**Hand-over after the visit to the aerial-filming school**

The school trains people to film roofs, fields and sports from the air. It wants a six-rotor camera drone of the 660 mm class (motor to motor across the craft), flown by radio and able to hold its place by itself outdoors. We plan for 1,000 a year.

What they need:

- **Camera:** their action camera in its clear case. Its mount has a 1/4-20 UNC tripod thread. The mounting point must carry 0.5 kg. Tilt is set by hand, from level to at least 50° down, with 170 mm free under the camera on the ground.
- **Flight:** 0.14 h of hover (just over 8 minutes) with the action camera, on 14.8 V packs with XT90 plugs. Each arm is rated for 12 N of lift.
- **Mass:** 2.7 kg at most, with pack and action camera.
- **Transport:** the shelf in their cars takes 1,050 x 420 x 480 mm. The craft goes in with its propellers on. Making it ready may take one small hand tool and must leave no loose parts.
- **Safety:** if a fastening works slack in flight, propellers must not touch each other. One pull on the battery plug, 60 N, cuts all power.
- **Landing:** pupils land hard. A level touchdown at 2 m/s, at any payload, must not bend anything.
- **Sight:** the pilot must tell nose from tail in the air.
- **Weather:** dry days, on grass and gravel.

The maker builds hardware for model helicopters. Its moulding tools are limited to pieces that fit in the palm, and everything is put together by hand at a bench.

The designer's answer:

**1. Loads from the brief**

- I design for 2.7 kg with the camera. With 0.5 kg in place of the 0.16 kg camera that becomes 3.04 kg, or 30 N.
- An arm lifts 12 N at 330 mm from the centre. Its two root holders stand at 81 and 106 mm, so the outer one carries 12 x 249 / 25 = 120 N and the inner one 108 N.
- I estimate the built craft at 2.2 to 2.4 kg. At 2 m/s the upper figure brings 4.8 J, or 1.2 J per leg. With full payload on the nose a front leg takes about 1.6 J.

**2. Propellers as large as motor and spacing allow**

Neighbouring motors stand 330 mm apart. Three sizes compete:

- 13 inch is 330 mm, so the tips touch.
- 12 inch asks 0.16 x (12/11)^5 = 0.25 N m at the same speed, above the motor's 0.2 N m peak.
- 10 inch, again at that speed, gives 9.5 x (10/11)^4 = 6.5 N, only 1.3 times the loaded weight over six.

11 x 4.7 inch leaves 51 mm between tips. A bought 2212 outrunner of 650 rpm per volt drives it directly. Hover needs about 0.07 N m against 0.12 rated. Full throttle needs about 0.16, so it is for bursts. Six times 9.5 N is 57 N, 1.9 times the loaded weight. A circlip under the lower bearing keeps the thrust from drawing out the shaft. Clockwise rotors have left-hand studs, so drag tightens every nut.

**3. Battery and current**

Hover takes about 280 W, and 280 W x 0.14 h = 39 Wh. A 3.3 Ah pack holds 49 Wh, of which 80% is used. Full thrust draws 6 x 11.6 = 70 A; the pack gives 3.3 x 35 = 115 A and the XT90 plug carries 90 A. Each speed controller has a 20 A fuse on the power board.

**4. Four arms fold, two stay**

Spread out, the craft covers 940 x 850 mm and misses the shelf. Folding all six arms adds two swivels that a 1,050 mm shelf doesn't need. So the side arms are fixed, and the front and rear arms swing 60° until they lie parallel to them. With the blades laid along the arms the craft measures 940 x 369 x 420 mm. The skids now set the width.

**5. A lock that holds when slack**

Friction screws alone would let an arm swing as soon as they loosen. Each folding arm therefore turns on two shoulder screws in plastic bushes and has two locks 25 mm from the pivot.

- Below, an M3 screw runs in a 3.2 mm arc slot, whose ends are the stops.
- Above, a collar screw puts a 5.5 mm collar into a 5.7 mm seat. Slack, it allows 0.1 mm each way, or 1 mm at the motor.
- Five turns of a 2 mm key lift the collar clear, and the screw stays in its thread.

The tube is clamped by other screws, so folding never disturbs it.

**6. Hub and arms**

A one-piece moulded hub would be over 220 mm across, beyond the maker's tools. Two 2 mm FR4 plates do the job, 44 mm apart, because the stack of board, deck and flight controller between them is 41.1 mm high. The laminate also insulates.

Arm tubes are 6063-T6, 20 x 1 mm. At the outer holder, with the pin hole taken off, 12 N x 224 mm / 242 mm³ gives 11 MPa, so strength isn't the issue. The three motor leads run inside. Three spring pins per tube set its depth and keep the motor upright. The front pair is gold and the rest black, which shows the nose.

**7. Legs that spring**

Legs bolted straight to the hub with 3 mm of give would see 2 x 1.2 J / 3 mm = 800 N. Instead, the legs hang on two cross booms that bend.

- A boom is 7.94 mm tube with a 1.9 mm wall, in 7075-T6. With its struts 170 mm from the middle it gives about 3.8 N/mm at the foot. The 1.6 J of a loaded front leg then bring about 111 N over 29 mm, and 111 x 187.5 / 45.5 = 457 MPa against a yield of 500.
- Struts only 107 mm from the middle would make it 12 N/mm. It would then yield at 1.4 J, which a front leg gets at about 1.85 m/s with full payload.
- A 0.9 mm wall would reach about 550 MPa.
- The feet stand 52 mm ahead of or behind their boom. The skids tie front and rear feet together, so that this offset doesn't twist the booms.
- Struts are 11.1 x 0.9 mm 6061-T6 tube, pressed on spigots of PA6-GF30 T joints.

**8. Camera, compass and plug**

Under the hub centre, a level lens would have the skid ends about 62° off its axis. On a tongue at the nose, 128 mm forward, they lie about 83° off. Tilted 50° down, a wide lens still sees them, about 47° off. The price is trim: 0.5 kg there adds 0.55 N to each front rotor, 5.5 N in all, of 9.5.

The satellite and compass puck stands on 61 mm posts, away from the heavy currents, under a guard ring. The battery lies across the upper plate between those posts. Its socket faces forward on a bracket, with finger room on both sides.

**9. Making 1,000 a year**

- Hub, deck and GPS plates, guard ring: drilled and routed laminate, so every feature is a through cut.
- Holders: milled from 6061-T6 flat bar and drilled in jigs. All are 7.5 mm thick.
- Arm tube: extruded through its own die, then sawn and drilled. Booms, skids and struts: sawn from drawn tube.
- Motor plate and socket bracket: laser-cut 5052-H32, the bracket with one bend.
- T joints and boom holders: small mouldings. Sleeves form on tapered cores and are reamed to 8 mm.
- Tube plugs and skid ends: moulded TPE.
- Power board: FR4 with heavy copper layers.
- Collar screws, tall posts, adapters and propeller nuts: turned.
- Bought: motors, propellers, electronics, battery, camera and its mount, bushes, pins and standard screws.

**10. Cables**

Motor leads plug into the outer ends of the speed controllers, loop into the arm tube and rise through the motor plate. On a folding arm the slack loop lies on the pivot's side, clear of the moving post. The GPS lead drops through a window in the upper plate.

**11. Assembly and service**

1. Fit bushes, fixed holder bases, boom holders, bracket and board posts to the lower plate.
2. Lay in the board and speed controllers, soldered on the bench as one harness; add deck and flight controller.
3. Build each arm with its motor, lay it in, fit the lower pivot and lock screws, and plug in its leads.
4. Add the fixed caps, then the upper plate with receiver and GPS guard, then the upper pivot and collar screws.
5. Slide in the booms; add regulator, legs, skids and ends.
6. Fit camera and battery, and the propellers last.

Propellers, legs and battery come off without opening the hub.

**12. Check against the brief**

- 660 mm class: met, 2 x 330 mm.
- Payload 0.5 kg: met for thrust, 1.9 times the weight. Met at the mount too: 5 N x 29 mm / 52 mm³ is 3 MPa in the lower plate, and some 15 times that in the hardest landing, where FR4 bears over 300.
- Tilt: met, 59° down for the 50° asked. Room under the camera: met, 197 mm at the worst tilt for 170.
- Hover 0.14 h: to be tested; the 39 Wh needed are all that 80% of the pack gives. With no margin left, a larger pack must be chosen before release; the mass limit has about 0.3 kg free for it. Full payload shortens it.
- Mass: met by the estimate of 2.2 to 2.4 kg; to be weighed.
- Shelf: met, 940 x 369 x 420 mm in 1,050 x 420 x 480. One 2 mm key, no loose parts: met.
- 12 N per arm: met by the structure, with 11 MPa in the tube and 21 in the motor plate, whose alloys yield at about 160 or more, and about 81 in the FR4 hub plates beside the pivot holes (120 N x 23.5 mm / 34.8 mm³). The motors themselves give 9.5 N.
- Slack fastening: **missed** beyond about three turns, when the collar leaves its seat. An arm left with both locks undone is free, and its propeller can then reach the next one. Before release, each folding arm must get a lock that engages by itself as the arm swings out. Its catch, its spring, its place at the hub and the way to release it still have to be worked out.
- One pull cuts power: met for the craft, while the camera runs on its own cell; the bracket sees about 89 MPa at 60 N and yields at about 160.
- Touchdown at 2 m/s: not shown at full payload. Where the feet slide freely, the front boom sees 457 MPa at 0.5 kg, only 9% below yield. Once the rotors stop lifting, the weight adds 8 N per front leg and makes it about 490, on an estimated mass. The struts must move further out along longer booms. Still open where grass or gravel holds the feet, since stiffer legs bring more force; boom and spigots must be worked out for that, then drop-tested there with that payload.
- Holding its place: to be tested in flight. Nose and tail: met by the gold arms.
- Dry weather: met; the motor windings are open.

The model doesn't yet have the self-engaging arm locks, the larger pack or the longer booms with their struts further out.

Weak spots that remain:

- The upper nylon spigots see 111 N x 52 mm on a 9.5 mm round, about 68 MPa before their slots. On a harder landing they give after the booms if the feet slide; if the ground holds them, the spigots may go first.
- In the hardest landing the feet slide about 50 mm outward. Ground that holds them makes the legs stiffer, which stays open as said above.
- Four steel screws sit 1 mm from the compass puck, which must be calibrated in place.
- A wide lens held level sees the front blades from about 26° above its axis.

design.py (build123d, millimetres) builds the pieces and their assembly, and ends with product, the parts list, where each made piece names the folder of its shop programs. Its other words: bodies: what moves as one, the first standing still; joins: how the copies of a body hold; joints: a tree, each at 0 in the pose drawn; after: joints that move first; holds_by: the pair that keeps a setting, or hand, or load; stops: copies that meet at the end of a range; cables: drawn only; order: each copy with the way it comes from, and how far; show: about six seconds of the product at work; comes_out: pulls right out; yearly: how many are made in a year; spec: the ratings, loads, sizes and flows of such a product; drives: what moves each axis; tools: tool points with their payload; balances: it walks, flies, swims or balances. Part 1 of 3:

FILE: design.py
"""Six-rotor camera drone of the 660 mm class: four folding arms, tall skids, an action camera under the nose."""
import math

from build123d import *


# ---- Screw holes
M3, M3_CLEAR, M3_CORE = 3, 3.2, 2.5
LEAD_IN = 0.3

# ---- Landing gear
ROD_D, STRUT_D = 7.938, 11.112
GEAR_WALL, BOOM_WALL = 0.9, 1.9
BOOM_L, SKID_L, STRUT_L = 370, 365, 260
TEE_X, BOOM_Y = 170, 111  # where a strut meets its boom: far out, since the boom's length is the legs' spring
SPLAY, RAKE = 55, 52  # how far its foot stands out sideways and lengthways
SLEEVE_D, SLEEVE_BORE, SLEEVE_MOUTH = 12, 8, 9
SLEEVE_CORE = (7.2, 7.7)  # a sleeve is moulded on a tapered core, then reamed
UPPER_NECK, LOWER_NECK = 17, 9
UPPER_SLEEVE, LOWER_SLEEVE = (-19, 9), (-10, 10)
SPIGOT_L, SPIGOT_GRIP, STRUT_SOCKET = 18, 0.04, (9.5, 19)  # each end of a strut is reamed, and its spigot pushed in tight
SPIGOT_D = STRUT_SOCKET[0] + SPIGOT_GRIP
SLOT_W, SLOT_FROM, SLOT_LAND = 2, 6.5, 2.2  # narrow slots core out the stem either side of its screw, where bending loads it least
STRUT_SCREW_AT, STRUT_HOLE, STRUT_PILOT = 6, 2.4, 1.8
INSERT_D, INSERT_L, INSERT_LAND = 4, 4, 0.8  # each M3 set screw runs in a brass insert, which stops on a shoulder
SET_L, SET_TIP, SPOT_D, SPOT_DEEP = 5, 0.75, 2, 0.4  # its cone point sits in a drilled spot, which holds the tube along and about its axis
SET_BOSS_D, SET_BOSS_H = 2 * INSERT_D, SLEEVE_BORE / 2 + INSERT_LAND + INSERT_L
UPPER_SET_AT, LOWER_SET_AT = -12, -5
WEB, EYE_Y, EYE_D, EYE_HOLE, GUSSET = 3, 10, 7.5, 3, 15
CAP_D, CAP_L, CAP_END, CAP_BORE = 11, 11, 2, 7.6
BOOM_DROP, SADDLE_X, SADDLE_L, SADDLE_W, SADDLE_T = 8, 31, 14, 24, 2.5
SADDLE_SCREW, SADDLE_BOSS, SADDLE_PILOT, SADDLE_DEEP = 8.2, 6.4, 2.4, 8
SADDLE_SET_AT, SADDLE_SLEEVE = 6, (-SADDLE_L / 2, 10.5)  # a holder's set screw lies level, so that its spot is on the boom's neutral axis
LEG = UPPER_NECK + STRUT_L + LOWER_NECK
LEG_RISE = math.sqrt(LEG**2 - SPLAY**2 - RAKE**2)
UPPER_LEAN, LOWER_LEAN = (math.degrees(math.asin(out / LEG)) for out in (SPLAY, RAKE))

# ---- Tube holders
TUBE_D, TUBE_WALL, TUBE_L, TUBE_START = 20, 1, 233, 75
HOLDER_T, POST_W, POST_AT, BAND_R, BAND_FILLET, POST_ROUND = 7.5, 7.5, 12.5, 12, 2.1, 3
SHORT_H, FIXED_H = 13, 22
ROOT_BAND_R = 13  # a root holder's band is stouter, since a folding arm hangs on one post
PINCH = 0.2  # each half stops short of the tube's middle, so that the screws squeeze it
HOLDER_THREAD, SINK_D, HOLE_MOUTH = 8, 6.8, 4.2
PIN_D, PIN_L, PIN_HOLE = 2, 4, 2.1  # spring pins in the holders' crowns set each tube's depth and each motor upright
ROOTS, CLAMPS = (81, 106), (277, 302)  # the holders' distances from the centre
PINNED = (*ROOTS, CLAMPS[1])
PLUG_D, PLUG_T, PLUG_HOLE = TUBE_D, 1.5, 9
PLUG_L, PLUG_WALL, PLUG_GRIP = 9, 2, 0.7

# ---- Swivels: an arm turns on two shoulder screws in bushes, and has a lock in each plate's arc slot. Below, a plain screw stops it at the slot's ends
# and clamps it; above, the collar of a collar screw then fills a seat
FOLD = 60
SLIT_POST_H, SLIT, SLIT_THREAD, POST_THREAD, POST_DEEP = 20.5, 0.8, 11, 9, 11
BUSH_D, BUSH_L, BUSH_FLANGE, BUSH_T = 5.5, 3, 9.5, 0.75
SHOULDER_D, SHOULDER_L, SHOULDER_NECK, SHOULDER_THREAD, SHOULDER_HEAD = 4, BUSH_L + 0.1, (2.2, 1.5), 7, (7, 3)
PIVOT_H = FIXED_H - BUSH_T
COLLAR_D, COLLAR_L, COLLAR_FLANGE, COLLAR_T, SEAT_D = 5.5, 1.6, 8, 0.8, 5.7  # the collar stays short of the post in the thinnest plate
LOCK_L, LOCK_TIP, LOCK_RELIEF, LOCK_HEAD, LOCK_DOME = 10, 0.4, (2.3, 1.3), (5.7, 1.7), 1.4  # the collar screw
KEY_AF, KEY_DEEP, KEY_PILOT = 2.05, 1.8, (2.1, 2.2)  # its socket for a 2 mm hexagon key
LOCK_TURNS, LOCK_OUT = 5, 17  # five turns lift a collar clear of its seat, seventeen take a screw out

# ---- Levels
PLATE_T = 2
SKID_Z = SLEEVE_D / 2
BOOM_Z = SKID_Z + LEG_RISE
LOWER_Z = BOOM_Z + BOOM_DROP
FLOOR_Z = LOWER_Z + PLATE_T
ARM_Z = FLOOR_Z + FIXED_H
UPPER_Z = ARM_Z + FIXED_H
ROOF_Z = UPPER_Z + PLATE_T

# ---- Hub plates
LOBE_R, LOBE_W, LOBE_CORNER, BAY_FILLET = 112.5, 37, 6, 29
FIXED_WINDOW, SWIVEL_WINDOW = (93.5, 15), (87, 11)  # distance from the centre, diameter
DECK_W, DECK_Y, DECK_CORNER = 96, 125, 10
CAMERA_Y, CAMERA_HOLE, TONGUE_W = -128, 6.35, 26  # for a 1/4-20 UNC tripod screw
GRILLE, GRILLE_PITCH, GRILLE_W = (30, 44, 50), 7, 3
SIDE_WINDOW, SMALL_WINDOW, END_WINDOW = (50, 31), (15, 46, 14), (99, 18)
DECK_SLOT = (19, 78, 20, 6)  # x, y, length, width
TIE_R, TIE_HOLE = 61, 3.5
LEAD_WINDOW, TOP_WINDOW = (47, 16), (52, 20)

# ---- Motor plate and motor: a 2212 outrunner with M3 holes crossed at 16 and 19
MOTOR_R = 330
MOUNT_T, MOUNT_W, MOUNT_TAIL, MOUNT_CORNER = 1.9, 33, 4.5, 3
MOUNT_WAIST, MOUNT_WAIST_R, MOUNT_WAIST_AT = 2, 12, -17
MOUNT_CENTRE, MOUNT_WINDOW, MOUNT_LEAD = 7, 13, (-12.5, 9.5, 5.5)  # the lead slot: place, length, width
BASE_VENT = (7, 2)  # width, height
MOTOR_HOLES = [(8, 45), (9.5, 135), (8, 225), (9.5, 315)]
MOTOR_Z = ARM_Z + SHORT_H + MOUNT_T
BELL_D, BELL_LIP, BELL_H, BELL_CAP, BASE_H = 26.4, 27.2, 25, 3, 4.5
STATOR_D, STATOR_H, STATOR_Z, STATOR_BORE, TEETH = 22, 12, 7.3, 9, 12
MAGNETS, MAGNET_T, AIR_GAP, COIL_END = 14, 0.8, 0.2, 1.7  # the rest of the bell's wall is the steel ring that returns their flux
SHAFT_D, SHAFT_OUT, BEARING_D, BEARING_W, RACE_D, BEARING_Z = 3, 3, 7, 3, 4.3, (1.4, 17)  # 683 bearings
CLIP_D, CLIP_T, CLIP_GROOVE = 5.6, 0.6, 2.3

# ---- Propeller, 11 x 4.7 inch, with its adapter and nut
STUD_PITCH = 0.8  # left-hand on the clockwise rotors, so that drag tightens every nut
ADAPTER_D, ADAPTER_H, STUD_D, STUD_L, STUD_THREAD, STUD_RELIEF = 16.5, 6, 5, 15.5, 8, (3.9, 1.6)
ADAPTER_PCD, ADAPTER_HOLE, ADAPTER_SINK, ADAPTER_FLOOR, ADAPTER_PILOT = 11, 2.4, 4.2, 2.5, 4
HUB_D, HUB_H, HUB_BORE, CAMBER = 13, 8, 5.1, 0.04
TRAILING_EDGE = 0.25
BLADE = [  # radius, width ahead, width behind, pitch angle, thickness, lift of the chord
    (3.5, 4.4, 4.4, 8, 4.4, 0), (12, 4.8, 4.6, 17, 3.6, 0), (22, 8, 6.5, 23, 2.7, 0.5), (33, 11.5, 9, 24, 2.3, 1.2),
    (45, 14, 11, 22, 2.1, 1.7), (60, 16, 13, 18, 2, 1.8), (76, 16.5, 14.5, 14, 1.9, 1.8), (92, 15, 14.5, 11.5, 1.7, 1.8),
    (106, 12.5, 14, 10, 1.6, 1.8), (118, 9, 12.5, 9, 1.5, 1.8), (128, 5.5, 10.5, 8.5, 1.4, 1.8), (135, 2.5, 8.5, 8, 1.3, 1.8), (139.5, -0.5, 6.5, 8, 1.2, 1.8)]
PROP_WASHER_T, NUT_FLANK = 1, 11
NUT_D, NUT_RIM, NUT_H, NUT_TIP, NUT_THREAD, NUT_CORE, NUT_DEEP, TOMMY_D, TOMMY_Z = 9.2, 1.5, 14.5, 2.6, 8, 4.2, 9.5, 2, 10.5

# ---- GPS guard
TALL_POST_D, TALL_POST_L, TALL_POST_AT, TALL_POST_THREAD, TALL_POST_DEEP = 5, 61, (12, 24), 7.5, 9.5
GPS_PLATE_D, GUARD_D, GUARD_BORE, EAR_R, EAR_W, EAR_FILLET, NYLON_POST_L = 62, 76, 62, 36, 8.5, 3, 15
GPS_Z = ROOF_Z + TALL_POST_L
GUARD_Z = GPS_Z + PLATE_T + NYLON_POST_L
PUCK_D, PUCK_H = 46, 9

# ---- Electrics
BOARD_W, BOARD_T, BOARD_CORNER, BOARD_HOLES, BOARD_POST, DECK_POST = 54, 1.6, 4, 45, 6, 12
BOARD_Z = FLOOR_Z + BOARD_POST
TRAY_Z = BOARD_Z + BOARD_T + DECK_POST
PAD_R, PAD_AT = 22, 3  # a speed controller's two pads
MAIN_PADS, AUX_PADS = [(-21, 0), (21, 0)], [(-14, 22), (-10, 22)]  # plus, minus; the battery's poles lie at opposite edges
TAPE_T = 1
PILOT = (32.5, 45.5, 18.5)  # the flight controller
PILOT_Z = TRAY_Z + PLATE_T + TAPE_T
PORT_PITCH, PORT_Z, PORT_DEEP, PIN_PITCH, SIGNAL_PLUG_L = 6, 11.5, 4, 2.54, 14
SERVO_PINS, GPS_PINS, REGULATOR_PINS, FEED_PINS = (1, 3), (2, 3), (1, 4), (1, 2)  # rows, pins in a row
PORTS = [(-2, -1), (1, -1), (2, -1), (1, 1), (-1, 1), (-2, 1), (2, 1)]  # column, end: six speed controllers and the receiver
GPS_PORT, REGULATOR_PORT = (-0.5, -1), (0, 1)
ESC, ESC_R = (40, 22, 8), 60
BULLET_D, BULLET_PIN, BULLET_L, BULLET_DEEP, BULLET_PITCH = 4.8, 3.5, 7, 7, 5.2  # a motor lead's sleeved plug
ESC_END, PHASES, PHASE_D, PHASE_PITCH = ESC_R + ESC[0] / 2, (-1, 0, 1), 2, 2.2
RECEIVER, RECEIVER_R, RECEIVER_BAY = (38, 22, 11), 54, 30
REGULATOR, REGULATOR_DROP, REGULATOR_TIES = (32, 7.5, 21), 7, 11
FEED_X, FEED_DROP = -5, 12  # its input socket
BATTERY, BATTERY_ROUND, CELLS = (130, 40, 26), 3, 4
STRAP_X, STRAP_W, STRAP_T, STRAP_SLOT = 24, 12, 1.2, 3.2
TIE_W, TIE_T = 2.5, 1
CONTACT_GRIP = 0.04  # a socket is so much narrower than its plug
XT90, XT90_AT, XT90_UP, XT90_NOSE, XT90_POLES = (20, 21, 10), (18, -111), 16, 10, 11  # it faces forward, with room for fingers on both sides
XT90_FLANGE, XT90_SCREWS = (4, 40, 14), 32  # the panel type
BRACKET_T, BRACKET_H, BRACKET_FOOT, BRACKET_SCREWS, BRACKET_CORNER = MOUNT_T, 25, (23, 18), (9, 18), 2

# ---- Camera: fingers and M5 screw of the action camera standard
HINGE_DROP, FINGER_D, FINGER_T, HINGE_SCREW = 24, 15, 3.1, 5
CASE, CASE_AT, CASE_WALL, CASE_ROUND = (67, 33, 49), (0, 4.5, -36), 2.5, 6
CAMERA, PORT_COVER, PORT_COVER_Z = (59, 21, 41), (1, 16, 23), -5
BEZEL, BEZEL_X, LENS_D = (39, 9, 39), -13.5, 15
TILT = (-59, 98)
HINGE = Vector(0, CAMERA_Y, LOWER_Z - HINGE_DROP)

# ---- The six arms, anticlockwise from +x: the way each folds, its rotor's spin, and the angle of its blades
ARMS = range(6)
FOLDS = (0, -1, 1, 0, -1, 1)
SPINS = (1, -1, 1, -1, 1, -1)
BLADES = (90, 148, 38, 88, 145, 30)
FIXED, FOLDING = [k for k in ARMS if not FOLDS[k]], [k for k in ARMS if FOLDS[k]]
BLACK, GOLD = (0, 1, 2, 3), (4, 5)
BAYS = [60 * k + 30 for k in ARMS]
CORNERS = [(1, -1), (-1, 1), (-1, -1), (1, 1)]  # the first two take right-hand T joints
BASE, TOP = (Align.CENTER, Align.CENTER, Align.MIN), (Align.CENTER, Align.CENTER, Align.MAX)
CUT = Mode.SUBTRACT


def turned(angle, x, y=0, z=0):
    return Vector(x, y, z).rotate(Axis.Z, angle)


def on_arm(k, along, across=0, z=0):
    return Location(turned(60 * k, along, across, z), (0, 0, 60 * k))


def hinge_posts(along):
    """Where the folding arms' solid posts stand at this distance: on the side that each folds away from."""
    return [(k, along, -FOLDS[k] * POST_AT) for k in FOLDING]


def plus_side(bay):
    """Where a speed controller's plus pad lies across its bay: always toward the battery's plus pad."""
    return PAD_AT if bay < 180 else -PAD_AT


ROOT_SCREWS = [(k, r, side * POST_AT) for k in FIXED for r in ROOTS for side in (1, -1)]
PIVOTS, LOCKS = (hinge_posts(r) for r in ROOTS)


def drill(d, depth, plane):
    """Cuts a blind hole with its 118 degree point into the piece being built, along the plane's normal."""
    point = d / 2 / math.tan(math.radians(59))
    with Locations(plane):
        Cylinder(d / 2, depth, align=BASE, mode=CUT)
    with Locations(plane.offset(depth)):
        Cone(d / 2, 0, point, align=BASE, mode=CUT)


# ================================================================ Hub
def star():
    with BuildSketch() as outline:
        with PolarLocations(LOBE_R / 2, 6):
            RectangleRounded(LOBE_R, LOBE_W, LOBE_CORNER)
        fillet([v for v in outline.vertices() if Vector(v).length < ROOTS[0]], BAY_FILLET)
    return outline.sketch


def root_holes(seats):
    """Screw holes, bush seats, lobe windows, and the arc slots, which end in seats for a collar or in plain stops."""
    with BuildSketch() as holes:
        with Locations(*[on_arm(*at) for at in ROOT_SCREWS]):
            Circle(M3_CLEAR / 2)
        for k, r, across in PIVOTS:
            with Locations(on_arm(k, r, across)):
                Circle(BUSH_D / 2)
            with BuildLine(mode=Mode.PRIVATE):
                arc = CenterArc(turned(60 * k, r, across), ROOTS[1] - r, 60 * k, FOLDS[k] * FOLD)
            SlotArc(arc, M3_CLEAR)
            if seats:
                with Locations(arc @ 0, arc @ 1):
                    Circle(SEAT_D / 2)
        for k in ARMS:
            r, d = SWIVEL_WINDOW if FOLDS[k] else FIXED_WINDOW
            with Locations(on_arm(k, r)):
                Circle(d / 2)
    return holes.sketch


def make_lower_plate():
    outline, holes = star(), root_holes(seats=False)
    with BuildPart() as plate:
        with BuildSketch() as sketch:
            add(outline)
            RectangleRounded(DECK_W, 2 * DECK_Y, DECK_CORNER)
            with Locations((0, CAMERA_Y + TONGUE_W / 2)):
                SlotCenterToCenter(TONGUE_W, TONGUE_W, rotation=90)
            fillet([v for v in sketch.vertices() if abs(abs(v.X) - DECK_W / 2) < 1e-3 and abs(v.Y) < DECK_Y - DECK_CORNER - 1], EAR_FILLET)
            fillet([v for v in sketch.vertices() if abs(v.Y + DECK_Y) < 1e-3 and abs(v.X) < TONGUE_W], 2.5)
            add(holes, mode=CUT)
            for i, length in enumerate(GRILLE[::-1]):
                with GridLocations((2 * i + 1) * GRILLE_PITCH, 0, 2, 1):
                    SlotOverall(length, GRILLE_W, rotation=90, mode=CUT)
            with PolarLocations(SIDE_WINDOW[0], 2):
                Circle(SIDE_WINDOW[1] / 2, mode=CUT)
            with GridLocations(2 * SMALL_WINDOW[0], 2 * SMALL_WINDOW[1], 2, 2):
                Circle(SMALL_WINDOW[2] / 2, mode=CUT)
            with PolarLocations(END_WINDOW[0], 2, 90):
                Circle(END_WINDOW[1] / 2, mode=CUT)
            with GridLocations(2 * DECK_SLOT[0], 2 * DECK_SLOT[1], 2, 2):
                SlotOverall(*DECK_SLOT[2:], rotation=90, mode=CUT)
            with GridLocations(BOARD_HOLES, BOARD_HOLES, 2, 2):
                Circle(M3_CLEAR / 2, mode=CUT)
            with GridLocations(2 * SADDLE_X, 2 * BOOM_Y, 2, 2), GridLocations(0, 2 * SADDLE_SCREW, 1, 2):
                Circle(M3_CLEAR / 2, mode=CUT)
            with PolarLocations(TIE_R, 6, BAYS[0]), GridLocations(0, ESC[1] + TIE_T, 1, 2):
                Circle(TIE_HOLE / 2, mode=CUT)
            with Locations(*[(XT90_AT[0], XT90_AT[1] + y) for y in BRACKET_SCREWS]):
                Circle(M3_CLEAR / 2, mode=CUT)
            with Locations((0, CAMERA_Y)):
                Circle(CAMERA_HOLE / 2, mode=CUT)
        extrude(amount=PLATE_T)
    return plate.part


def make_upper_plate():
    outline, holes = star(), root_holes(seats=True)
    with BuildPart() as plate:
        with BuildSketch():
            add(outline)
            add(holes, mode=CUT)
            with GridLocations(2 * TALL_POST_AT[0], 2 * TALL_POST_AT[1], 2, 2):
                Circle(M3_CLEAR / 2, mode=CUT)
            with GridLocations(2 * STRAP_X, BATTERY[1] + STRAP_SLOT, 2, 2):
                SlotCenterToCenter(STRAP_W, STRAP_SLOT, mode=CUT)
            with PolarLocations(LEAD_WINDOW[0], 2, 90):
                Circle(LEAD_WINDOW[1] / 2, mode=CUT)
            with PolarLocations(TOP_WINDOW[0], 2):
                Circle(TOP_WINDOW[1] / 2, mode=CUT)
        extrude(amount=PLATE_T)
    return plate.part


def make_controller_deck():
    with BuildPart() as deck:
        with BuildSketch():
            RectangleRounded(BOARD_W, BOARD_W, BOARD_CORNER)
            with GridLocations(BOARD_HOLES, BOARD_HOLES, 2, 2):
                Circle(M3_CLEAR / 2, mode=CUT)
        extrude(amount=PLATE_T)
    return deck.part


def make_power_board():
    with BuildPart() as board:
        with BuildSketch():
            RectangleRounded(BOARD_W, BOARD_W, BOARD_CORNER)
            with GridLocations(BOARD_HOLES, BOARD_HOLES, 2, 2):
                Circle(M3_CLEAR / 2, mode=CUT)
        extrude(amount=BOARD_T)
    return board.part


def bracket_upright():
    """The bracket's face above its bend, with x as the height: a window for the socket between its two screws."""
    low, neck, wide = 2 * BRACKET_T, BRACKET_FOOT[1] / 2, XT90_FLANGE[1] / 2
    side = [(low, neck), (low + 1, neck), (XT90_UP - XT90_FLANGE[2] / 2, wide), (BRACKET_H, wide)]
    with BuildSketch() as upright:
        Polygon(*[(x, -y) for x, y in side], *side[::-1], align=None)
        fillet([v for v in upright.vertices() if abs(v.Y) > neck + 1], BRACKET_CORNER)
        with Locations((XT90_UP, 0)):
            RectangleRounded(XT90[2] + 0.4, XT90[1] + 0.4, 1, mode=CUT)
            with GridLocations(0, XT90_SCREWS, 1, 2):
                Circle(M3_CLEAR / 2, mode=CUT)
    return upright.sketch


def bracket_foot():
    length, width = BRACKET_FOOT
    with BuildSketch() as foot:
        with Locations((2 * BRACKET_T, 0)):
            Rectangle(length - 2 * BRACKET_T, width, align=(Align.MIN, Align.CENTER))
        fillet(foot.vertices().group_by(Axis.X)[-1], BRACKET_CORNER)
        with Locations(*[(x, 0) for x in BRACKET_SCREWS]):
            Circle(M3_CLEAR / 2, mode=CUT)
    return foot.sketch


def make_socket_bracket():
    upright, foot = bracket_upright(), bracket_foot()
    with BuildPart() as bracket:
        extrude(foot, amount=BRACKET_T)
        with BuildSketch(Plane.XZ):  # the bend, at a radius of one thickness
            with Locations((2 * BRACKET_T, 2 * BRACKET_T)):
                Circle(2 * BRACKET_T)
                Circle(BRACKET_T, mode=CUT)
                Rectangle(2 * BRACKET_T, 2 * BRACKET_T, align=(Align.MAX, Align.MAX), mode=Mode.INTERSECT)
        extrude(amount=BRACKET_FOOT[1] / 2, both=True)
        with BuildSketch(Plane((0, 0, 0), (0, 0, 1), (1, 0, 0))):
            add(upright)
        extrude(amount=BRACKET_T)
    return bracket.part


def eared_disc(d):
    with BuildSketch() as disc:
        Circle(d / 2)
        for angle in (0, 90):
            SlotCenterToCenter(2 * EAR_R, EAR_W, rotation=angle)
        fillet([v for v in disc.vertices() if abs(Vector(v).length - d / 2) < 1e-3 and min(abs(v.X), abs(v.Y)) > 1], EAR_FILLET)
        with PolarLocations(EAR_R, 4):
            Circle(M3_CLEAR / 2, mode=CUT)
    return disc.sketch


def make_gps_plate():
    disc = eared_disc(GPS_PLATE_D)
    with BuildPart() as plate:
        with BuildSketch():
            add(disc)
            with GridLocations(2 * TALL_POST_AT[0], 2 * TALL_POST_AT[1], 2, 2):
                Circle(M3_CLEAR / 2, mode=CUT)
        extrude(amount=PLATE_T)
    return plate.part


def make_guard_ring():
    disc = eared_disc(GUARD_D)
    with BuildPart() as ring:
        with BuildSketch():
            add(disc)
            Circle(GUARD_BORE / 2, mode=CUT)
        extrude(amount=PLATE_T)
    return ring.part


def make_tall_post():
    with BuildPart() as post:
        Cylinder(TALL_POST_D / 2, TALL_POST_L, align=BASE)
        chamfer(post.edges().filter_by(GeomType.CIRCLE), LEAD_IN)
        for end in (Plane.XY, Plane((0, 0, TALL_POST_L), z_dir=(0, 0, -1))):
            drill(M3_CORE, TALL_POST_DEEP, end)
            with Locations(end):
                Cylinder(M3 / 2, TALL_POST_THREAD, align=BASE, mode=CUT)
    return post.part


# ================================================================ Arms
def tube(d, wall, length, outside=0, inside=0):
    """A tube along z from 0, with these chamfers at both ends."""
    with BuildPart() as part:
        with BuildSketch():
            Circle(d / 2)
            Circle(d / 2 - wall, mode=CUT)
        extrude(amount=length)
        for size, radius in ((outside, d / 2), (inside, d / 2 - wall)):
            if size:
                chamfer([e for e in part.edges().filter_by(GeomType.CIRCLE) if abs(e.radius - radius) < 1e-3], size)
    return part.part


def make_arm_tube():
    blank = tube(TUBE_D, TUBE_WALL, TUBE_L, LEAD_IN, LEAD_IN)
    with BuildPart() as arm:
        add(blank)
        with Locations(*[Plane((0, 0, r - TUBE_START), z_dir=(-1, 0, 0)) for r in PINNED]):
            Cylinder(PIN_HOLE / 2, TUBE_D, align=BASE, mode=CUT)
    return arm.part


def band_radius(height):
    return BAND_R if height == SHORT_H else ROOT_BAND_R


def holder_outline(height):
    """Half a clamp about the tube's axis: a band between two posts that reach to the plate."""
    with BuildSketch() as outline:
        Circle(band_radius(height))
        with GridLocations(2 * POST_AT, 0, 2, 1):
            Rectangle(POST_W, 4 * FIXED_H)
        fillet([v for v in outline.vertices() if 0 < v.Y < band_radius(height)], BAND_FILLET)
        Circle(TUBE_D / 2, mode=CUT)
        with Locations((0, PINCH)):
            Rectangle(4 * POST_AT, height - PINCH, align=(Align.CENTER, Align.MIN), mode=Mode.INTERSECT)
    return outline.sketch


def holder_blank(outline, pinned):
    with BuildPart() as blank:
        extrude(outline, amount=HOLDER_T / 2, both=True)
        fillet([e for e in blank.edges().filter_by(Axis.Y) if abs(e.center().X) > POST_AT], POST_ROUND)
        if pinned:
            with Locations(Plane((0, 0, 0), z_dir=(0, 1, 0))):
                Cylinder(PIN_D / 2, FIXED_H, align=BASE, mode=CUT)
    return blank.part


def holder(height, tapped=False, pinned=False):
    blank = holder_blank(holder_outline(height), pinned)
    with BuildPart() as half:
        add(blank)
        for x in (POST_AT, -POST_AT):
            ends = Plane((x, PINCH, 0), z_dir=(0, 1, 0)), Plane((x, height, 0), z_dir=(0, -1, 0))
            with Locations(ends[0]):
                Cylinder((M3_CORE if tapped else M3_CLEAR) / 2, height, align=BASE, mode=CUT)
            if tapped:
                with Locations(*ends):
                    Cylinder(M3 / 2, HOLDER_THREAD, align=BASE, mode=CUT)
            else:
                with Locations(ends[1]):
                    Cone(HOLE_MOUTH / 2, 0, HOLE_MOUTH / 2, align=BASE, mode=CUT)
    return half.part


def make_short_holder():
    return holder(SHORT_H)


def make_tapped_short_holder():
    """Tapped through: the motor plate's screws go in from above, the clamp screws from below."""
    return holder(SHORT_H, tapped=True, pinned=True)


def make_fixed_holder_cap():
    return holder(FIXED_H, pinned=True)


def make_fixed_holder_base():
    return holder(FIXED_H, tapped=True)


def swivel_outline(height):
    """A ring about the tube between two posts, of which the one at -x reaches this far up and down."""
    with BuildSketch() as outline:
        Circle(ROOT_BAND_R)
        for x, reach in ((-POST_AT, height), (POST_AT, SLIT_POST_H)):
            with Locations((x, 0)):
                Rectangle(POST_W, 2 * reach)
        fillet([v for v in outline.vertices() if abs(v.Y) < ROOT_BAND_R], BAND_FILLET)
        Circle(TUBE_D / 2, mode=CUT)
    return outline.sketch


def swivel_holder(height):
    """The post at +x is slit, and a screw of its own draws it shut on the tube; the solid post takes the screws from the plates."""
    blank = holder_blank(swivel_outline(height), pinned=True)
    with BuildPart() as ring:
        add(blank)
        with Locations((POST_AT, 0)):
            Box(2 * POST_W, SLIT, HOLDER_T, mode=CUT)
        with Locations(Plane((POST_AT, SLIT_POST_H, 0), z_dir=(0, -1, 0))):
            Cylinder(M3 / 2, 2 * SLIT_POST_H, align=BASE, mode=CUT)
            Cylinder(M3_CLEAR / 2, SLIT_POST_H, align=BASE, mode=CUT)
            Cone(SINK_D / 2, 0, SINK_D / 2, align=BASE, mode=CUT)
        with Locations(Plane((POST_AT, -SLIT_THREAD, 0), z_dir=(0, -1, 0))):
            Cylinder(M3_CLEAR / 2, SLIT_POST_H, align=BASE, mode=CUT)
        for side in (1, -1):
            end = Plane((-POST_AT, side * height, 0), z_dir=(0, -side, 0))
            drill(M3_CORE, POST_DEEP, end)
            with Locations(end):
                Cylinder(M3 / 2, POST_THREAD, align=BASE, mode=CUT)
    return ring.part


def make_pivot_holder():
    return swivel_holder(PIVOT_H)


def make_lock_holder():
    return swivel_holder(FIXED_H)


def make_collar_screw():
    """Turned in one piece. The flange clamps the upper plate, and the collar, wider than the arc slot, fills the seat."""
    (relief, width), (head, head_h) = LOCK_RELIEF, LOCK_HEAD
    top = Plane((0, 0, COLLAR_T + head_h), z_dir=(0, 0, -1))
    with BuildPart() as screw:
        Cylinder(COLLAR_D / 2, COLLAR_L, align=TOP)
        chamfer(screw.edges().group_by(Axis.Z)[0], LEAD_IN)
        Cylinder(M3 / 2, LOCK_L, align=TOP)
        chamfer(screw.edges().group_by(Axis.Z)[0], LOCK_TIP)
        with BuildSketch(Plane.XY.offset(-COLLAR_L)):
            Circle(M3)
            Circle(relief / 2, mode=CUT)
        extrude(amount=-width, mode=CUT)
        Cylinder(COLLAR_FLANGE / 2, COLLAR_T, align=BASE)
        Cylinder(head / 2, COLLAR_T + head_h, align=BASE)
        fillet(screw.edges().group_by(Axis.Z)[-1], LOCK_DOME)
        drill(*KEY_PILOT, top)
        with BuildSketch(top):
            RegularPolygon(KEY_AF / 2, 6, major_radius=False)
        extrude(amount=KEY_DEEP, mode=CUT)
    return screw.part


def make_motor_plate():
    tail = CLAMPS[0] - MOTOR_R - MOUNT_TAIL
    middle = sum(CLAMPS) / 2 - MOTOR_R
    with BuildPart() as plate:
        with BuildSketch() as sketch:
            Circle(MOUNT_W / 2)
            Rectangle(-tail, MOUNT_W, align=(Align.MAX, Align.CENTER))
            with Locations((MOUNT_WAIST_AT, 0)), GridLocations(0, MOUNT_W + 2 * (MOUNT_WAIST_R - MOUNT_WAIST), 1, 2):
                Circle(MOUNT_WAIST_R, mode=CUT)
            fillet([v for v in sketch.vertices() if v.X < -1 and abs(abs(v.Y) - MOUNT_W / 2) < 1e-3], MOUNT_CORNER)
            Circle(MOUNT_CENTRE / 2, mode=CUT)
            (near, angle), (far, _) = MOTOR_HOLES[:2]
            with PolarLocations((near + far) / 2, 4, angle):
                SlotCenterToCenter(far - near, M3_CLEAR, mode=CUT)
            with Locations((POST_AT, 0), (0, POST_AT), (0, -POST_AT)):
                Circle(M3_CLEAR / 2, mode=CUT)
            with Locations((MOUNT_LEAD[0], 0)):
                SlotOverall(*MOUNT_LEAD[1:], rotation=90, mode=CUT)
            with Locations((middle, 0)):
                Circle(MOUNT_WINDOW / 2, mode=CUT)
                with GridLocations(CLAMPS[1] - CLAMPS[0], 2 * POST_AT, 2, 2):
                    Circle(M3_CLEAR / 2, mode=CUT)
        extrude(amount=MOUNT_T)
    return plate.part


def make_tube_plug():
    grip = TUBE_D / 2 - TUBE_WALL + PLUG_GRIP / 2
    with BuildPart() as plug:
        with BuildSketch(Plane.XZ):
            Polygon((PLUG_HOLE / 2, 0), (grip - PLUG_WALL - 0.1, 0), (grip - PLUG_WALL, -PLUG_L), (grip - 0.5, -PLUG_L), (grip, 1 - PLUG_L), (grip, 0),
                    (PLUG_D / 2, 0), (PLUG_D / 2, PLUG_T - 0.5), (PLUG_D / 2 - 0.5, PLUG_T), (PLUG_HOLE / 2 + 0.6, PLUG_T), (PLUG_HOLE / 2, PLUG_T - 0.6), align=None)
        revolve(axis=Axis.Z)
    return plug.part


# ================================================================ Rotors
def make_motor_base():
    low, high = BEARING_Z
    seat, neck = BEARING_D / 2, BEARING_D / 2 - 0.6
    with BuildPart() as base:
        with BuildSketch(Plane.XZ):
            Polygon((seat, 0), (BELL_D / 2 - 1.5, 0), (BELL_D / 2, 2), (BELL_D / 2, BASE_H), (STATOR_BORE / 2, BASE_H), (STATOR_BORE / 2, high + BEARING_W),
                    (seat, high + BEARING_W), (seat, high), (neck, high), (neck, low + BEARING_W), (seat, low + BEARING_W), align=None)
        revolve(axis=Axis.Z)
        with BuildSketch():
            with Locations(*[turned(angle, r) for r, angle in MOTOR_HOLES]):
                Circle(M3 / 2)
            with PolarLocations(9, 4):
                SlotOverall(6.8, 4, rotation=90)  # cooling slots
            with Locations((-BELL_D / 2, 0)):
                RectangleRounded(10, 7.4, 1.5)  # the leads' way out
        extrude(amount=BASE_H, mode=CUT)
        with Locations((0, 0, BASE_H)), PolarLocations(BELL_D / 2, 4):  # the slots open sideways under the bell
            Box(7, *BASE_VENT, align=TOP, mode=CUT)
    return base.part


def make_motor_stator():
    with BuildPart() as stack:
        with BuildSketch(Plane.XY.offset(STATOR_Z)):
            Circle(STATOR_D / 2)
            Circle(STATOR_D / 2 - 0.8, mode=CUT)
            with PolarLocations(STATOR_D / 2, TEETH, 180 / TEETH):
                Rectangle(3, 1.2, mode=CUT)
            Circle(STATOR_BORE / 2 + 1.3)
            with PolarLocations(STATOR_D / 2 - 3, TEETH):
                Rectangle(5, 1.6)
            Circle(STATOR_BORE / 2, mode=CUT)
        extrude(amount=STATOR_H)
    return stack.part


def make_motor_winding():
    inner, outer = STATOR_BORE / 2 + 1.7, STATOR_D / 2 - 1.1
    with BuildPart() as coils:
        with BuildSketch(Plane.XY.offset(STATOR_Z - COIL_END)):
            with PolarLocations(0, TEETH):
                Polygon((inner, -1.4), (outer, -2.3), (outer, 2.3), (inner, 1.4), align=None)
        extrude(amount=STATOR_H + 2 * COIL_END)
        with Locations((0, 0, STATOR_Z)), PolarLocations(STATOR_D / 2 - 3, TEETH):
            Box(5, 1.6, STATOR_H, align=BASE, mode=CUT)
        with BuildSketch(Plane.XY.offset(STATOR_Z - COIL_END)):  # the wire from coil to coil
            Circle(inner + 1.5)
            Circle(inner + 0.5, mode=CUT)
        extrude(amount=0.8)
    return coils.part


def make_motor_magnets():
    inner = STATOR_D / 2 + AIR_GAP
    with BuildPart() as magnets:
        with BuildSketch(Plane.XY.offset(STATOR_Z - 1)):
            Circle(inner + MAGNET_T)
            Circle(inner, mode=CUT)
        extrude(amount=STATOR_H + 1)
        with Locations((0, 0, STATOR_Z)), PolarLocations(inner, MAGNETS):
            Box(4, 0.9, STATOR_H, align=BASE, mode=CUT)
    return magnets.part


def make_motor_bell():
    bore, rim, under = STATOR_D / 2 + AIR_GAP + MAGNET_T, BASE_H + 0.8, BELL_H - BELL_CAP
    seat = BEARING_Z[1] + BEARING_W
    with BuildPart() as bell:
        with BuildSketch(Plane.XZ):
            Polygon((bore, rim), (BELL_D / 2, rim), (BELL_D / 2, under), (BELL_LIP / 2, under + 0.5), (BELL_LIP / 2, BELL_H - 0.8), (BELL_LIP / 2 - 0.8, BELL_H),
                    (SHAFT_D / 2, BELL_H), (SHAFT_D / 2, seat), (RACE_D / 2, seat), (RACE_D / 2, under - 0.6), (7.5, under - 0.6), (7.5, under), (bore, under), align=None)
        revolve(axis=Axis.Z)
        with BuildSketch(Plane.XY.offset(BELL_H)):
            with PolarLocations(10.3, 6, 30):
                SlotOverall(7, 3.2, rotation=90)  # air windows between the spokes
            with PolarLocations(ADAPTER_PCD / 2, 3):
                Circle(1)  # M2
        extrude(amount=-BELL_CAP - 0.6, mode=CUT)
    return bell.part


def make_motor_shaft():
    with BuildPart() as shaft:
        with Locations((0, 0, 0.2)):
            Cylinder(SHAFT_D / 2 - 0.005, BELL_H + SHAFT_OUT - 0.2, align=BASE)
        chamfer(shaft.edges().filter_by(GeomType.CIRCLE), LEAD_IN)
        with BuildSketch(Plane.XY.offset(BEARING_Z[0])):
            Circle(SHAFT_D)
            Circle(CLIP_GROOVE / 2, mode=CUT)
        extrude(amount=-CLIP_T, mode=CUT)
    return shaft.part


def make_motor_circlip():
    with BuildPart() as clip:
        with BuildSketch(Plane.XY.offset(BEARING_Z[0])):
            Circle(CLIP_D / 2)
            Circle(CLIP_GROOVE / 2, mode=CUT)
            Rectangle(CLIP_D, 1.9, align=(Align.MIN, Align.CENTER), mode=CUT)
        extrude(amount=-CLIP_T)
    return clip.part


def make_motor_bearing_outer():
    with BuildPart() as ring:
        with BuildSketch(Plane.XZ):
            r, land = RACE_D / 2 + 0.05, BEARING_D / 2 - 0.6
            Polygon((r, 0.2), (land, 0.2), (land, 0), (BEARING_D / 2, 0), (BEARING_D / 2, BEARING_W), (land, BEARING_W), (land, BEARING_W - 0.2), (r, BEARING_W - 0.2), align=None)
        revolve(axis=Axis.Z)
    return ring.part


def make_motor_bearing_inner():
    return tube(RACE_D, (RACE_D - SHAFT_D) / 2, BEARING_W)


def make_prop_adapter():
    top = ADAPTER_H + STUD_L
    relief, width = STUD_RELIEF
    with BuildPart() as adapter:
        Cylinder(ADAPTER_D / 2, ADAPTER_H, align=BASE)
        chamfer(adapter.edges().filter_by(GeomType.CIRCLE), LEAD_IN)
        Cylinder(STUD_D / 2, top, align=BASE)
        chamfer(adapter.edges().group_by(Axis.Z)[-1], 2 * LEAD_IN)
        with BuildSketch(Plane.XY.offset(top - STUD_THREAD)):
            Circle(STUD_D)
            Circle(relief / 2, mode=CUT)
        extrude(amount=-width, mode=CUT)
        drill(SHAFT_D, ADAPTER_PILOT, Plane.XY)
        with PolarLocations(ADAPTER_PCD / 2, 3):
            Cylinder(ADAPTER_HOLE / 2, ADAPTER_H, align=BASE, mode=CUT)
            with Locations((0, 0, ADAPTER_FLOOR)):
                Cylinder(ADAPTER_SINK / 2, ADAPTER_H, align=BASE, mode=CUT)
    return adapter.part


def blade_section(radius, ahead, behind, pitch, thick, lift):
    """A cambered four-digit NACA aerofoil with a round nose toward +y and a thin trailing edge."""
    chord, steps = ahead + behind, [i / 6 for i in range(-6, 7)]
    points = []
    for step in steps:  # along the face to the nose, and over the back
        t = step**2
        middle = HUB_H / 2 + lift + chord * ((0.5 - t) * math.tan(math.radians(pitch)) + 4 * CAMBER * t * (1 - t))
        form = 5 * (0.2969 * abs(step) - 0.126 * t - 0.3516 * t**2 + 0.2843 * t**3 - 0.1036 * t**4)
        points.append(Vector(radius, ahead - t * chord, middle + math.copysign(form * (thick - 0.3 * TRAILING_EDGE) + t * TRAILING_EDGE / 2, step)))
    return Face(Wire([Edge.make_spline(points, parameters=steps), Edge.make_line(points[-1], points[0])]))


def make_propeller_ccw():
    sections = [blade_section(*row) for row in BLADE]
    with BuildPart() as propeller:
        blade = loft(sections)
        add(blade.rotate(Axis.Z, 180))
        Cone(HUB_D / 2, HUB_D / 2 - 0.2, HUB_H, align=BASE)
        Cylinder(HUB_BORE / 2, HUB_H, align=BASE, mode=CUT)
    return propeller.part


def make_propeller_cw():
    return mirror(make_propeller_ccw(), Plane.XZ)


def make_prop_nut():
    with BuildPart() as nut:
        with BuildSketch(Plane.XZ):
            with BuildLine():
                flank = math.radians(NUT_FLANK)
                nose = (NUT_TIP * math.cos(flank), NUT_H - NUT_TIP + NUT_TIP * math.sin(flank))
                Polyline((0, NUT_H), (0, 0), (NUT_D / 2, 0), (NUT_D / 2, NUT_RIM), nose)
                RadiusArc(nose, (0, NUT_H), -NUT_TIP)
            make_face()
        revolve(axis=Axis.Z)
        drill(NUT_CORE, NUT_DEEP, Plane.XY)
        Cylinder(STUD_D / 2, NUT_THREAD, align=BASE, mode=CUT)
        with Locations((0, 0, TOMMY_Z)):
            Cylinder(TOMMY_D / 2, NUT_D, rotation=(90, 0, 0), mode=CUT)
    return nut.part


# ================================================================ Landing gear
def boom_spots():
    """Along the boom, and the way that each faces: two for the T joints and two for the holders, all on its outer flank."""
    tees = [(BOOM_L / 2 + side * (TEE_X + UPPER_SET_AT), Vector(-RAKE, -LEG_RISE).normalized()) for side in (1, -1)]
    holders = [(BOOM_L / 2 + side * SADDLE_X - SADDLE_SET_AT, Vector(0, -1)) for side in (1, -1)]
    return tees + holders


def skid_spots():
    return [(SKID_L / 2 + side * (BOOM_Y + RAKE + LOWER_SET_AT), Vector(-LEG_RISE, -SPLAY).normalized()) for side in (1, -1)]


def spotted_tube(wall, length, spots, deep):
    blank = tube(ROD_D, wall, length, LEAD_IN)
    with BuildPart() as rod:
        add(blank)
        for along, way in spots:
            drill(SPOT_D, deep, Plane(way * ROD_D / 2 + Vector(0, 0, along), z_dir=-way))
    return rod.part


def make_boom():
    return spotted_tube(BOOM_WALL, BOOM_L, boom_spots(), SPOT_DEEP)


def make_skid():
    return spotted_tube(GEAR_WALL, SKID_L, skid_spots(), ROD_D / 2)


def make_strut():
    blank = tube(STRUT_D, GEAR_WALL, STRUT_L, LEAD_IN)
    with BuildPart() as strut:
        add(blank)
        with Locations(Plane.XY, Plane((0, 0, STRUT_L), z_dir=(0, 0, -1))):
            Cylinder(STRUT_SOCKET[0] / 2, STRUT_SOCKET[1], align=BASE, mode=CUT)
        with Locations(*[Plane((0, 0, z), z_dir=(1, 0, 0)) for z in (STRUT_SCREW_AT, STRUT_L - STRUT_SCREW_AT)]):
            Cylinder(STRUT_HOLE / 2, STRUT_D, align=BASE, mode=CUT)
    return strut.part


def leg(sx, sy):
    """The frames of a leg's upper T joint, strut and lower T joint. A T joint has x along its tube, outward; the strut's x faces its screws."""
    top = Vector(sx * TEE_X, sy * BOOM_Y, BOOM_Z)
    down = Vector(sx * SPLAY, sy * RAKE, -LEG_RISE) / LEG
    across, along = Vector(sx, 0, 0), Vector(0, sy, 0)
    return (Plane(top, across, down.cross(across)), Plane(top + down * UPPER_NECK, Vector(0, sy * LEG_RISE, RAKE), down),
            Plane(top + down * LEG, along, down.cross(along)))


def stem_way(upper):
    return turned(UPPER_LEAN - 90 if upper else LOWER_LEAN + 90, 1)


def stem_screw(upper):
    """The self-tapper's axis in a right-hand T joint: its middle, and the way that its head faces."""
    frames = leg(*CORNERS[0])
    own = frames[0] if upper else frames[2]
    way = own.to_local_coords(own.origin + frames[1].x_dir)
    return stem_way(upper) * ((UPPER_NECK if upper else LOWER_NECK) + STRUT_SCREW_AT), way


def tee_sizes(upper):
    return (UPPER_SLEEVE, UPPER_NECK, UPPER_SET_AT) if upper else (LOWER_SLEEVE, LOWER_NECK, LOWER_SET_AT)


def bore_sleeve(ends, set_boss, drilled):
    """Cuts a sleeve's bore between these two planes, which face into it: as moulded, or reamed with its lead-ins and the insert's seat."""
    length = (ends[1].origin - ends[0].origin).length
    if not drilled:
        with Locations(ends[0]):
            Cone(SLEEVE_CORE[0] / 2, SLEEVE_CORE[1] / 2, length, align=BASE, mode=CUT)
        return
    with Locations(*ends):
        Cylinder(SLEEVE_BORE / 2, length, align=BASE, mode=CUT)
        Cone(SLEEVE_MOUTH / 2, 0, SLEEVE_MOUTH / 2, align=BASE, mode=CUT)
    drill(INSERT_D, INSERT_L, set_boss)
    with Locations(set_boss):
        Cylinder(M3_CLEAR / 2, SET_BOSS_H, align=BASE, mode=CUT)


def t_joint(upper, drilled=True):
    """A sleeve along x with a set screw, and a slotted stem whose spigot goes into the strut."""
    (start, end), neck, set_at = tee_sizes(upper)
    stem = Plane((0, 0, 0), (0, 0, 1), stem_way(upper))
    centre, way = stem_screw(upper)
    with BuildPart() as tee:
        with Locations(Plane.YZ.offset(start)):
            Cylinder(SLEEVE_D / 2, end - start, align=BASE)
        chamfer(tee.edges().filter_by(GeomType.CIRCLE), 2 * LEAD_IN)
        with Locations(stem):
            Cylinder(STRUT_D / 2, neck, align=BASE)
            Cylinder(SPIGOT_D / 2, neck + SPIGOT_L - 0.5, align=BASE)
        with Locations(stem.offset(neck + SPIGOT_L - 0.5)):
            Cone(SPIGOT_D / 2, SPIGOT_D / 2 - 0.5, 0.5, align=BASE)
        with Locations((set_at, 0)):
            Cone(SET_BOSS_D / 2 + 0.3, SET_BOSS_D / 2, SET_BOSS_H, align=BASE)
        if upper:
            with BuildSketch():
                with Locations((0, EYE_Y / 2 + 1)):
                    SlotCenterToCenter(EYE_Y - 2, EYE_D, rotation=90)
                with Locations((0, EYE_Y)):
                    Circle(EYE_HOLE / 2, mode=CUT)
                with BuildLine():
                    heel, toe = (-GUSSET - 1, 0.5 - SLEEVE_D / 2), stem_way(True) * (neck - 1) - turned(UPPER_LEAN, STRUT_D / 2 - 0.5)
                    Polyline(heel, (0, 0), toe)
                    RadiusArc(toe, heel, -GUSSET)
                make_face()
            extrude(amount=WEB / 2, both=True)
        bore_sleeve((Plane.YZ.offset(start), Plane((end, 0, 0), z_dir=(-1, 0, 0))), Plane((set_at, 0, SET_BOSS_H), z_dir=(0, 0, -1)), drilled)
        screw = neck + STRUT_SCREW_AT
        for side in (1, -1):
            for near, far in ((SLOT_FROM, screw - SLOT_LAND), (screw + SLOT_LAND, neck + SPIGOT_L - 1.4)):
                with BuildSketch(Plane(stem_way(upper) * (near + far) / 2 + Vector(0, 0, side * WEB / 2), stem_way(upper), (0, 0, side))):
                    RectangleRounded(far - near, SLOT_W, 0.8)
                extrude(amount=STRUT_D / 2, taper=-1.5, mode=CUT)
        if drilled:
            with Locations(Plane(centre, z_dir=way)):
                Cylinder(STRUT_PILOT / 2, STRUT_D, mode=CUT)
    return tee.part


def make_upper_tee_right():
    return t_joint(True)


def make_upper_tee_left():
    return mirror(t_joint(True), Plane.XY)


def make_lower_tee_right():
    return t_joint(False)


def make_lower_tee_left():
    return mirror(t_joint(False), Plane.XY)


def make_boom_holder(drilled=True):
    """The boom runs along z; the flange at +y lies against the lower plate, and the set screw comes from +x, beside a self-tapper."""
    start, end = SADDLE_SLEEVE
    with BuildPart() as saddle:
        with BuildSketch() as outline:
            Circle(SLEEVE_D / 2)
            Rectangle(SLEEVE_D, BOOM_DROP, align=(Align.CENTER, Align.MIN))
            with Locations((0, BOOM_DROP)):
                Rectangle(SADDLE_W, SADDLE_T, align=(Align.CENTER, Align.MAX))
        extrude(amount=SADDLE_L / 2, both=True, taper=1)
        with BuildSketch():
            Circle(SLEEVE_D / 2)
        extrude(amount=end, taper=1)
        with Locations(Plane.XZ.offset(-BOOM_DROP + 1)):
            with GridLocations(2 * SADDLE_SCREW, 0, 2, 1):
                Cylinder(SADDLE_BOSS / 2, SADDLE_DEEP + 1, align=BASE)
        with BuildSketch(Plane.YZ):  # the set screw's boss runs on to the parting line
            with Locations((0, SADDLE_SET_AT)):
                Circle(SET_BOSS_D / 2)
            Trapezoid(SET_BOSS_D + 2 * SADDLE_SET_AT * math.tan(math.radians(1)), SADDLE_SET_AT, 89, align=(Align.CENTER, Align.MIN))
        extrude(amount=SET_BOSS_H)
        with Locations(Plane.XZ), Locations((SADDLE_SCREW, 0)):  # the pilot beside it comes out on one flat face
            Cylinder(SADDLE_BOSS / 2, SET_BOSS_D / 2 + 0.5, align=BASE)
        bore_sleeve((Plane((0, 0, end), z_dir=(0, 0, -1)), Plane.XY.offset(start)), Plane((SET_BOSS_H, 0, SADDLE_SET_AT), z_dir=(-1, 0, 0)), drilled)
        if drilled:
            with Locations(Plane.XZ.offset(-BOOM_DROP)), GridLocations(2 * SADDLE_SCREW, 0, 2, 1):
                Cylinder(SADDLE_PILOT / 2, 2 * SADDLE_DEEP, align=BASE, mode=CUT)
    return saddle.part


def make_skid_end():
    with BuildPart() as cap:
        with Locations((0, 0, CAP_END - CAP_L)):
            Cone(CAP_D / 2 + 0.1, CAP_D / 2 - 0.1, CAP_L, align=BASE)
        fillet(cap.edges().group_by(Axis.Z)[-1], 2.5)
        Cylinder(CAP_BORE / 2, CAP_L, align=TOP, mode=CUT)
        chamfer(cap.edges().group_by(Axis.Z)[0].sort_by(SortBy.RADIUS)[0], LEAD_IN)
    return cap.part


# ================================================================ Bought electrics
def rounded_box(size, radius, align=BASE):
    with BuildPart() as box:
        Box(*size, align=align)
        fillet(box.edges().filter_by(Axis.Z), radius)
    return box.part


def make_battery():
    length, width, height = BATTERY
    with BuildPart() as pack:
        with BuildSketch(Plane.YZ):
            with Locations((0, height / 2)):
                Rectangle(width - BATTERY_ROUND, height)
                with GridLocations(0, height / CELLS, 1, CELLS):
                    RectangleRounded(width, height / CELLS, BATTERY_ROUND - 1)
        extrude(amount=length / 2 - 4, both=True)
        with BuildSketch(Plane.YZ):  # the taped ends
            with Locations((0, height / 2)):
                RectangleRounded(width - 2, height - 1, 2 * BATTERY_ROUND)
        extrude(amount=length / 2, both=True)
    return pack.part

def make_battery_strap():
    with BuildPart() as strap:
        with BuildSketch(Plane.YZ) as loop:
            with Locations((0, (BATTERY[2] - PLATE_T) / 2)):
                RectangleRounded(BATTERY[1] + 2 * STRAP_T, BATTERY[2] + PLATE_T + 2 * STRAP_T, 2 * STRAP_T)
                Rectangle(BATTERY[1], BATTERY[2] + PLATE_T, mode=CUT)
        extrude(amount=STRAP_W / 2, both=True)
    return strap.part


def make_speed_controller():
    with BuildPart() as sleeve:
        Box(*ESC, align=BASE)
        fillet(sleeve.edges().filter_by(Axis.X), 2.5)
        chamfer(sleeve.faces().filter_by(Axis.X).edges(), 1)
        with Locations(*[Plane((ESC[0] / 2, BULLET_PITCH * lane, ESC[2] / 2), z_dir=(1, 0, 0)) for lane in PHASES]):  # the bullet sockets
            Cylinder((BULLET_PIN - CONTACT_GRIP) / 2, BULLET_DEEP, align=TOP, mode=CUT)
    return sleeve.part


def make_bullet_plug():
    with BuildPart() as plug:
        Cylinder(BULLET_PIN / 2, BULLET_DEEP, align=TOP)
        chamfer(plug.edges().group_by(Axis.Z)[0], LEAD_IN)
        Cylinder(BULLET_D / 2, BULLET_L, align=BASE)
    return plug.part


def make_controller_tie():
    """Round the speed controller, the plate under it, and the three motor leads on its back."""
    top = ESC[2] + PHASE_PITCH
    side = [(ESC[1] / 2, -PLATE_T), (ESC[1] / 2, ESC[2]), (1.5 * PHASE_PITCH, top)]
    with BuildSketch() as bundle:
        Polygon(*side, *[(-y, z) for y, z in side[::-1]], align=None)
    with BuildPart() as tie:
        with BuildSketch(Plane.YZ):
            add(bundle.sketch)
            offset(amount=TIE_T)
            add(bundle.sketch, mode=CUT)
        extrude(amount=TIE_W / 2, both=True)
        with Locations((0, 0, top)):
            Box(4.5, 4.5, 3.5, align=BASE)
    return tie.part


def port(column, end):
    """Where a plug bottoms in the flight controller; its y points out of the socket."""
    return Location((column * PORT_PITCH, end * (PILOT[1] / 2 - PORT_DEEP), PORT_Z), (0, 0, 90 - 90 * end))


FEED_PORT = Location((FEED_X, ROD_D / 2 + PORT_DEEP, -FEED_DROP)) * Rot(0, 0, 180) * Rot(0, 90, 0)


def make_signal_plug(pins, less=0):
    rows, count = pins
    with BuildPart() as plug:
        Box(rows * PIN_PITCH - less, SIGNAL_PLUG_L, count * PIN_PITCH, align=(Align.CENTER, Align.MIN, Align.CENTER))
        chamfer(plug.edges().filter_by(Axis.Y).group_by(Axis.X)[-1], 0.7)  # the key
    return plug.part


def make_flight_controller():
    sockets = [(make_signal_plug(pins, CONTACT_GRIP), places) for pins, places in ((SERVO_PINS, PORTS), (GPS_PINS, [GPS_PORT]), (REGULATOR_PINS, [REGULATOR_PORT]))]
    with BuildPart() as case:
        Box(*PILOT, align=BASE)
        fillet(case.edges().filter_by(Axis.Z), 2)
        chamfer(case.edges().group_by(Axis.Z)[-1], 1)
        for plug, places in sockets:
            with Locations(*[port(*p) for p in places]):
                add(plug, mode=CUT)
    return case.part


def make_gps():
    with BuildPart() as puck:
        Cylinder(PUCK_D / 2, PUCK_H, align=BASE)
        fillet(puck.edges().group_by(Axis.Z)[-1], 3)
    return puck.part


def make_receiver():
    return rounded_box(RECEIVER, 2, align=TOP)


def make_regulator():
    """About the boom's axis, along x."""
    plug = make_signal_plug(FEED_PINS, CONTACT_GRIP)
    with BuildPart() as unit:
        with Locations((0, (ROD_D + REGULATOR[1]) / 2, -REGULATOR_DROP)):
            Box(*REGULATOR)
        fillet(unit.edges().filter_by(Axis.Y), 1.5)
        with Locations(Plane((0, ROD_D / 2 + REGULATOR[1], -REGULATOR_DROP), z_dir=(0, 1, 0))):
            Cone(5, 4, 1, align=BASE)  # the status lamp
        with Locations(FEED_PORT):
            add(plug, mode=CUT)
    return unit.part


def make_regulator_tie():
    r = ROD_D / 2
    back, low = r + REGULATOR[1], -REGULATOR_DROP - REGULATOR[2] / 2
    slant = math.degrees(math.atan2(low, r) - math.acos(r / math.hypot(r, low)))  # where the tie leaves the boom for the regulator's lower edge
    with BuildSketch(Plane.YZ) as bundle:
        with BuildLine():
            Polyline(turned(slant, r), (r, low), (back, low), (back, r), (0, r))
            ThreePointArc((0, r), (-r, 0), turned(slant, r))
        make_face()
    with BuildPart() as tie:
        with BuildSketch(Plane.YZ):
            add(bundle.sketch_local)
            offset(amount=TIE_T)
            add(bundle.sketch_local, mode=CUT)
        extrude(amount=TIE_W / 2, both=True)
    return tie.part


def xt90_nose(less=0):
    with BuildPart() as nose:
        Box(XT90_NOSE, XT90[1] - 2.4, XT90[2] - 2.4 - less, align=(Align.MIN, Align.CENTER, Align.CENTER))
        chamfer(nose.edges().filter_by(Axis.X).group_by(Axis.Y)[-1], 2)  # the key
    return nose.part


def make_power_socket():
    nose = xt90_nose(CONTACT_GRIP)
    with BuildPart() as socket:
        Box(*XT90, align=(Align.MIN, Align.CENTER, Align.CENTER))
        fillet(socket.edges().filter_by(Axis.X), 1)
        with BuildSketch(Plane.YZ.offset(BRACKET_T)):
            RectangleRounded(*XT90_FLANGE[1:], 3)
            with GridLocations(XT90_SCREWS, 0, 2, 1):
                Circle(M3 / 2, mode=CUT)  # moulded-in nuts
        extrude(amount=XT90_FLANGE[0])
        add(nose, mode=CUT)
    return socket.part


def make_battery_plug():
    nose = xt90_nose()
    with BuildPart() as plug:
        Box(XT90[0] - 4, *XT90[1:], align=(Align.MAX, Align.CENTER, Align.CENTER))
        fillet(plug.edges().filter_by(Axis.X), 1)
        add(nose)
    return plug.part


def make_wide_tape():
    return rounded_box((28, 28, TAPE_T), 1)


def make_narrow_tape():
    return rounded_box((16, 18, TAPE_T), 1)


# ================================================================ Camera, about its hinge; it hangs upside down and looks along -y
def fingers(places, reach):
    """Hinge fingers at these x, which run from the hinge to the height reach."""
    with BuildPart() as part:
        with BuildSketch(*[Plane.YZ.offset(x) for x in places]):
            Circle(FINGER_D / 2)
            with Locations((0, reach / 2)):
                Rectangle(FINGER_D, abs(reach))
        extrude(amount=FINGER_T / 2, both=True)
    return part.part


def make_camera_mount():
    neck = FINGER_D / 2 + 1.5
    prongs = fingers((-2 * FINGER_T, 0, 2 * FINGER_T), neck + 1)
    with BuildPart() as mount:
        add(prongs)
        with Locations((0, 0, neck)):
            Box(5 * FINGER_T, FINGER_D, 6, align=BASE)
        with Locations((0, 0, HINGE_DROP)):
            Cone(11, 12, HINGE_DROP - neck - 4, align=TOP)
            Cylinder(CAMERA_HOLE / 2, 10, align=TOP, mode=CUT)  # 1/4-20 UNC
        with Locations(Plane.YZ.offset(-2.5 * FINGER_T)):
            Cone(4.5, 6, 5, align=TOP)  # holds the M5 nut
            Cylinder(HINGE_SCREW / 2, 5, align=TOP, mode=CUT)
            Cylinder(HINGE_SCREW / 2 + 0.1, 5 * FINGER_T, align=BASE, mode=CUT)
    return mount.part


def make_thumb_screw():
    with BuildPart() as screw:
        Cylinder(HINGE_SCREW / 2, 20, align=TOP)
        Cylinder(4.5, 28, align=BASE)
        with BuildSketch(Plane.XY.offset(26)) as knob:
            Circle(10)
            with PolarLocations(13, 3):
                Circle(7, mode=CUT)
            fillet(knob.vertices().filter_by(lambda v: abs(Vector(v.X, v.Y).length - 10) < 1e-3), 1.5)
        extrude(amount=13)
    return screw.part


CASE_FRONT = Plane((0, CASE_AT[1] - CASE[1] / 2, CASE_AT[2]), (1, 0, 0), (0, -1, 0))
CAMERA_FRONT = Plane((0, CASE_AT[1] - CAMERA[1] / 2, CASE_AT[2]), (1, 0, 0), (0, -1, 0))
BUTTONS = [CASE_FRONT * Pos(18, 14), Plane((CASE[0] / 2, 8, CASE_AT[2] + 13), z_dir=(1, 0, 0)).location,
           Plane((18, 2, CASE_AT[2] - CASE[2] / 2), z_dir=(0, 0, -1)).location]  # mode, radio, shutter
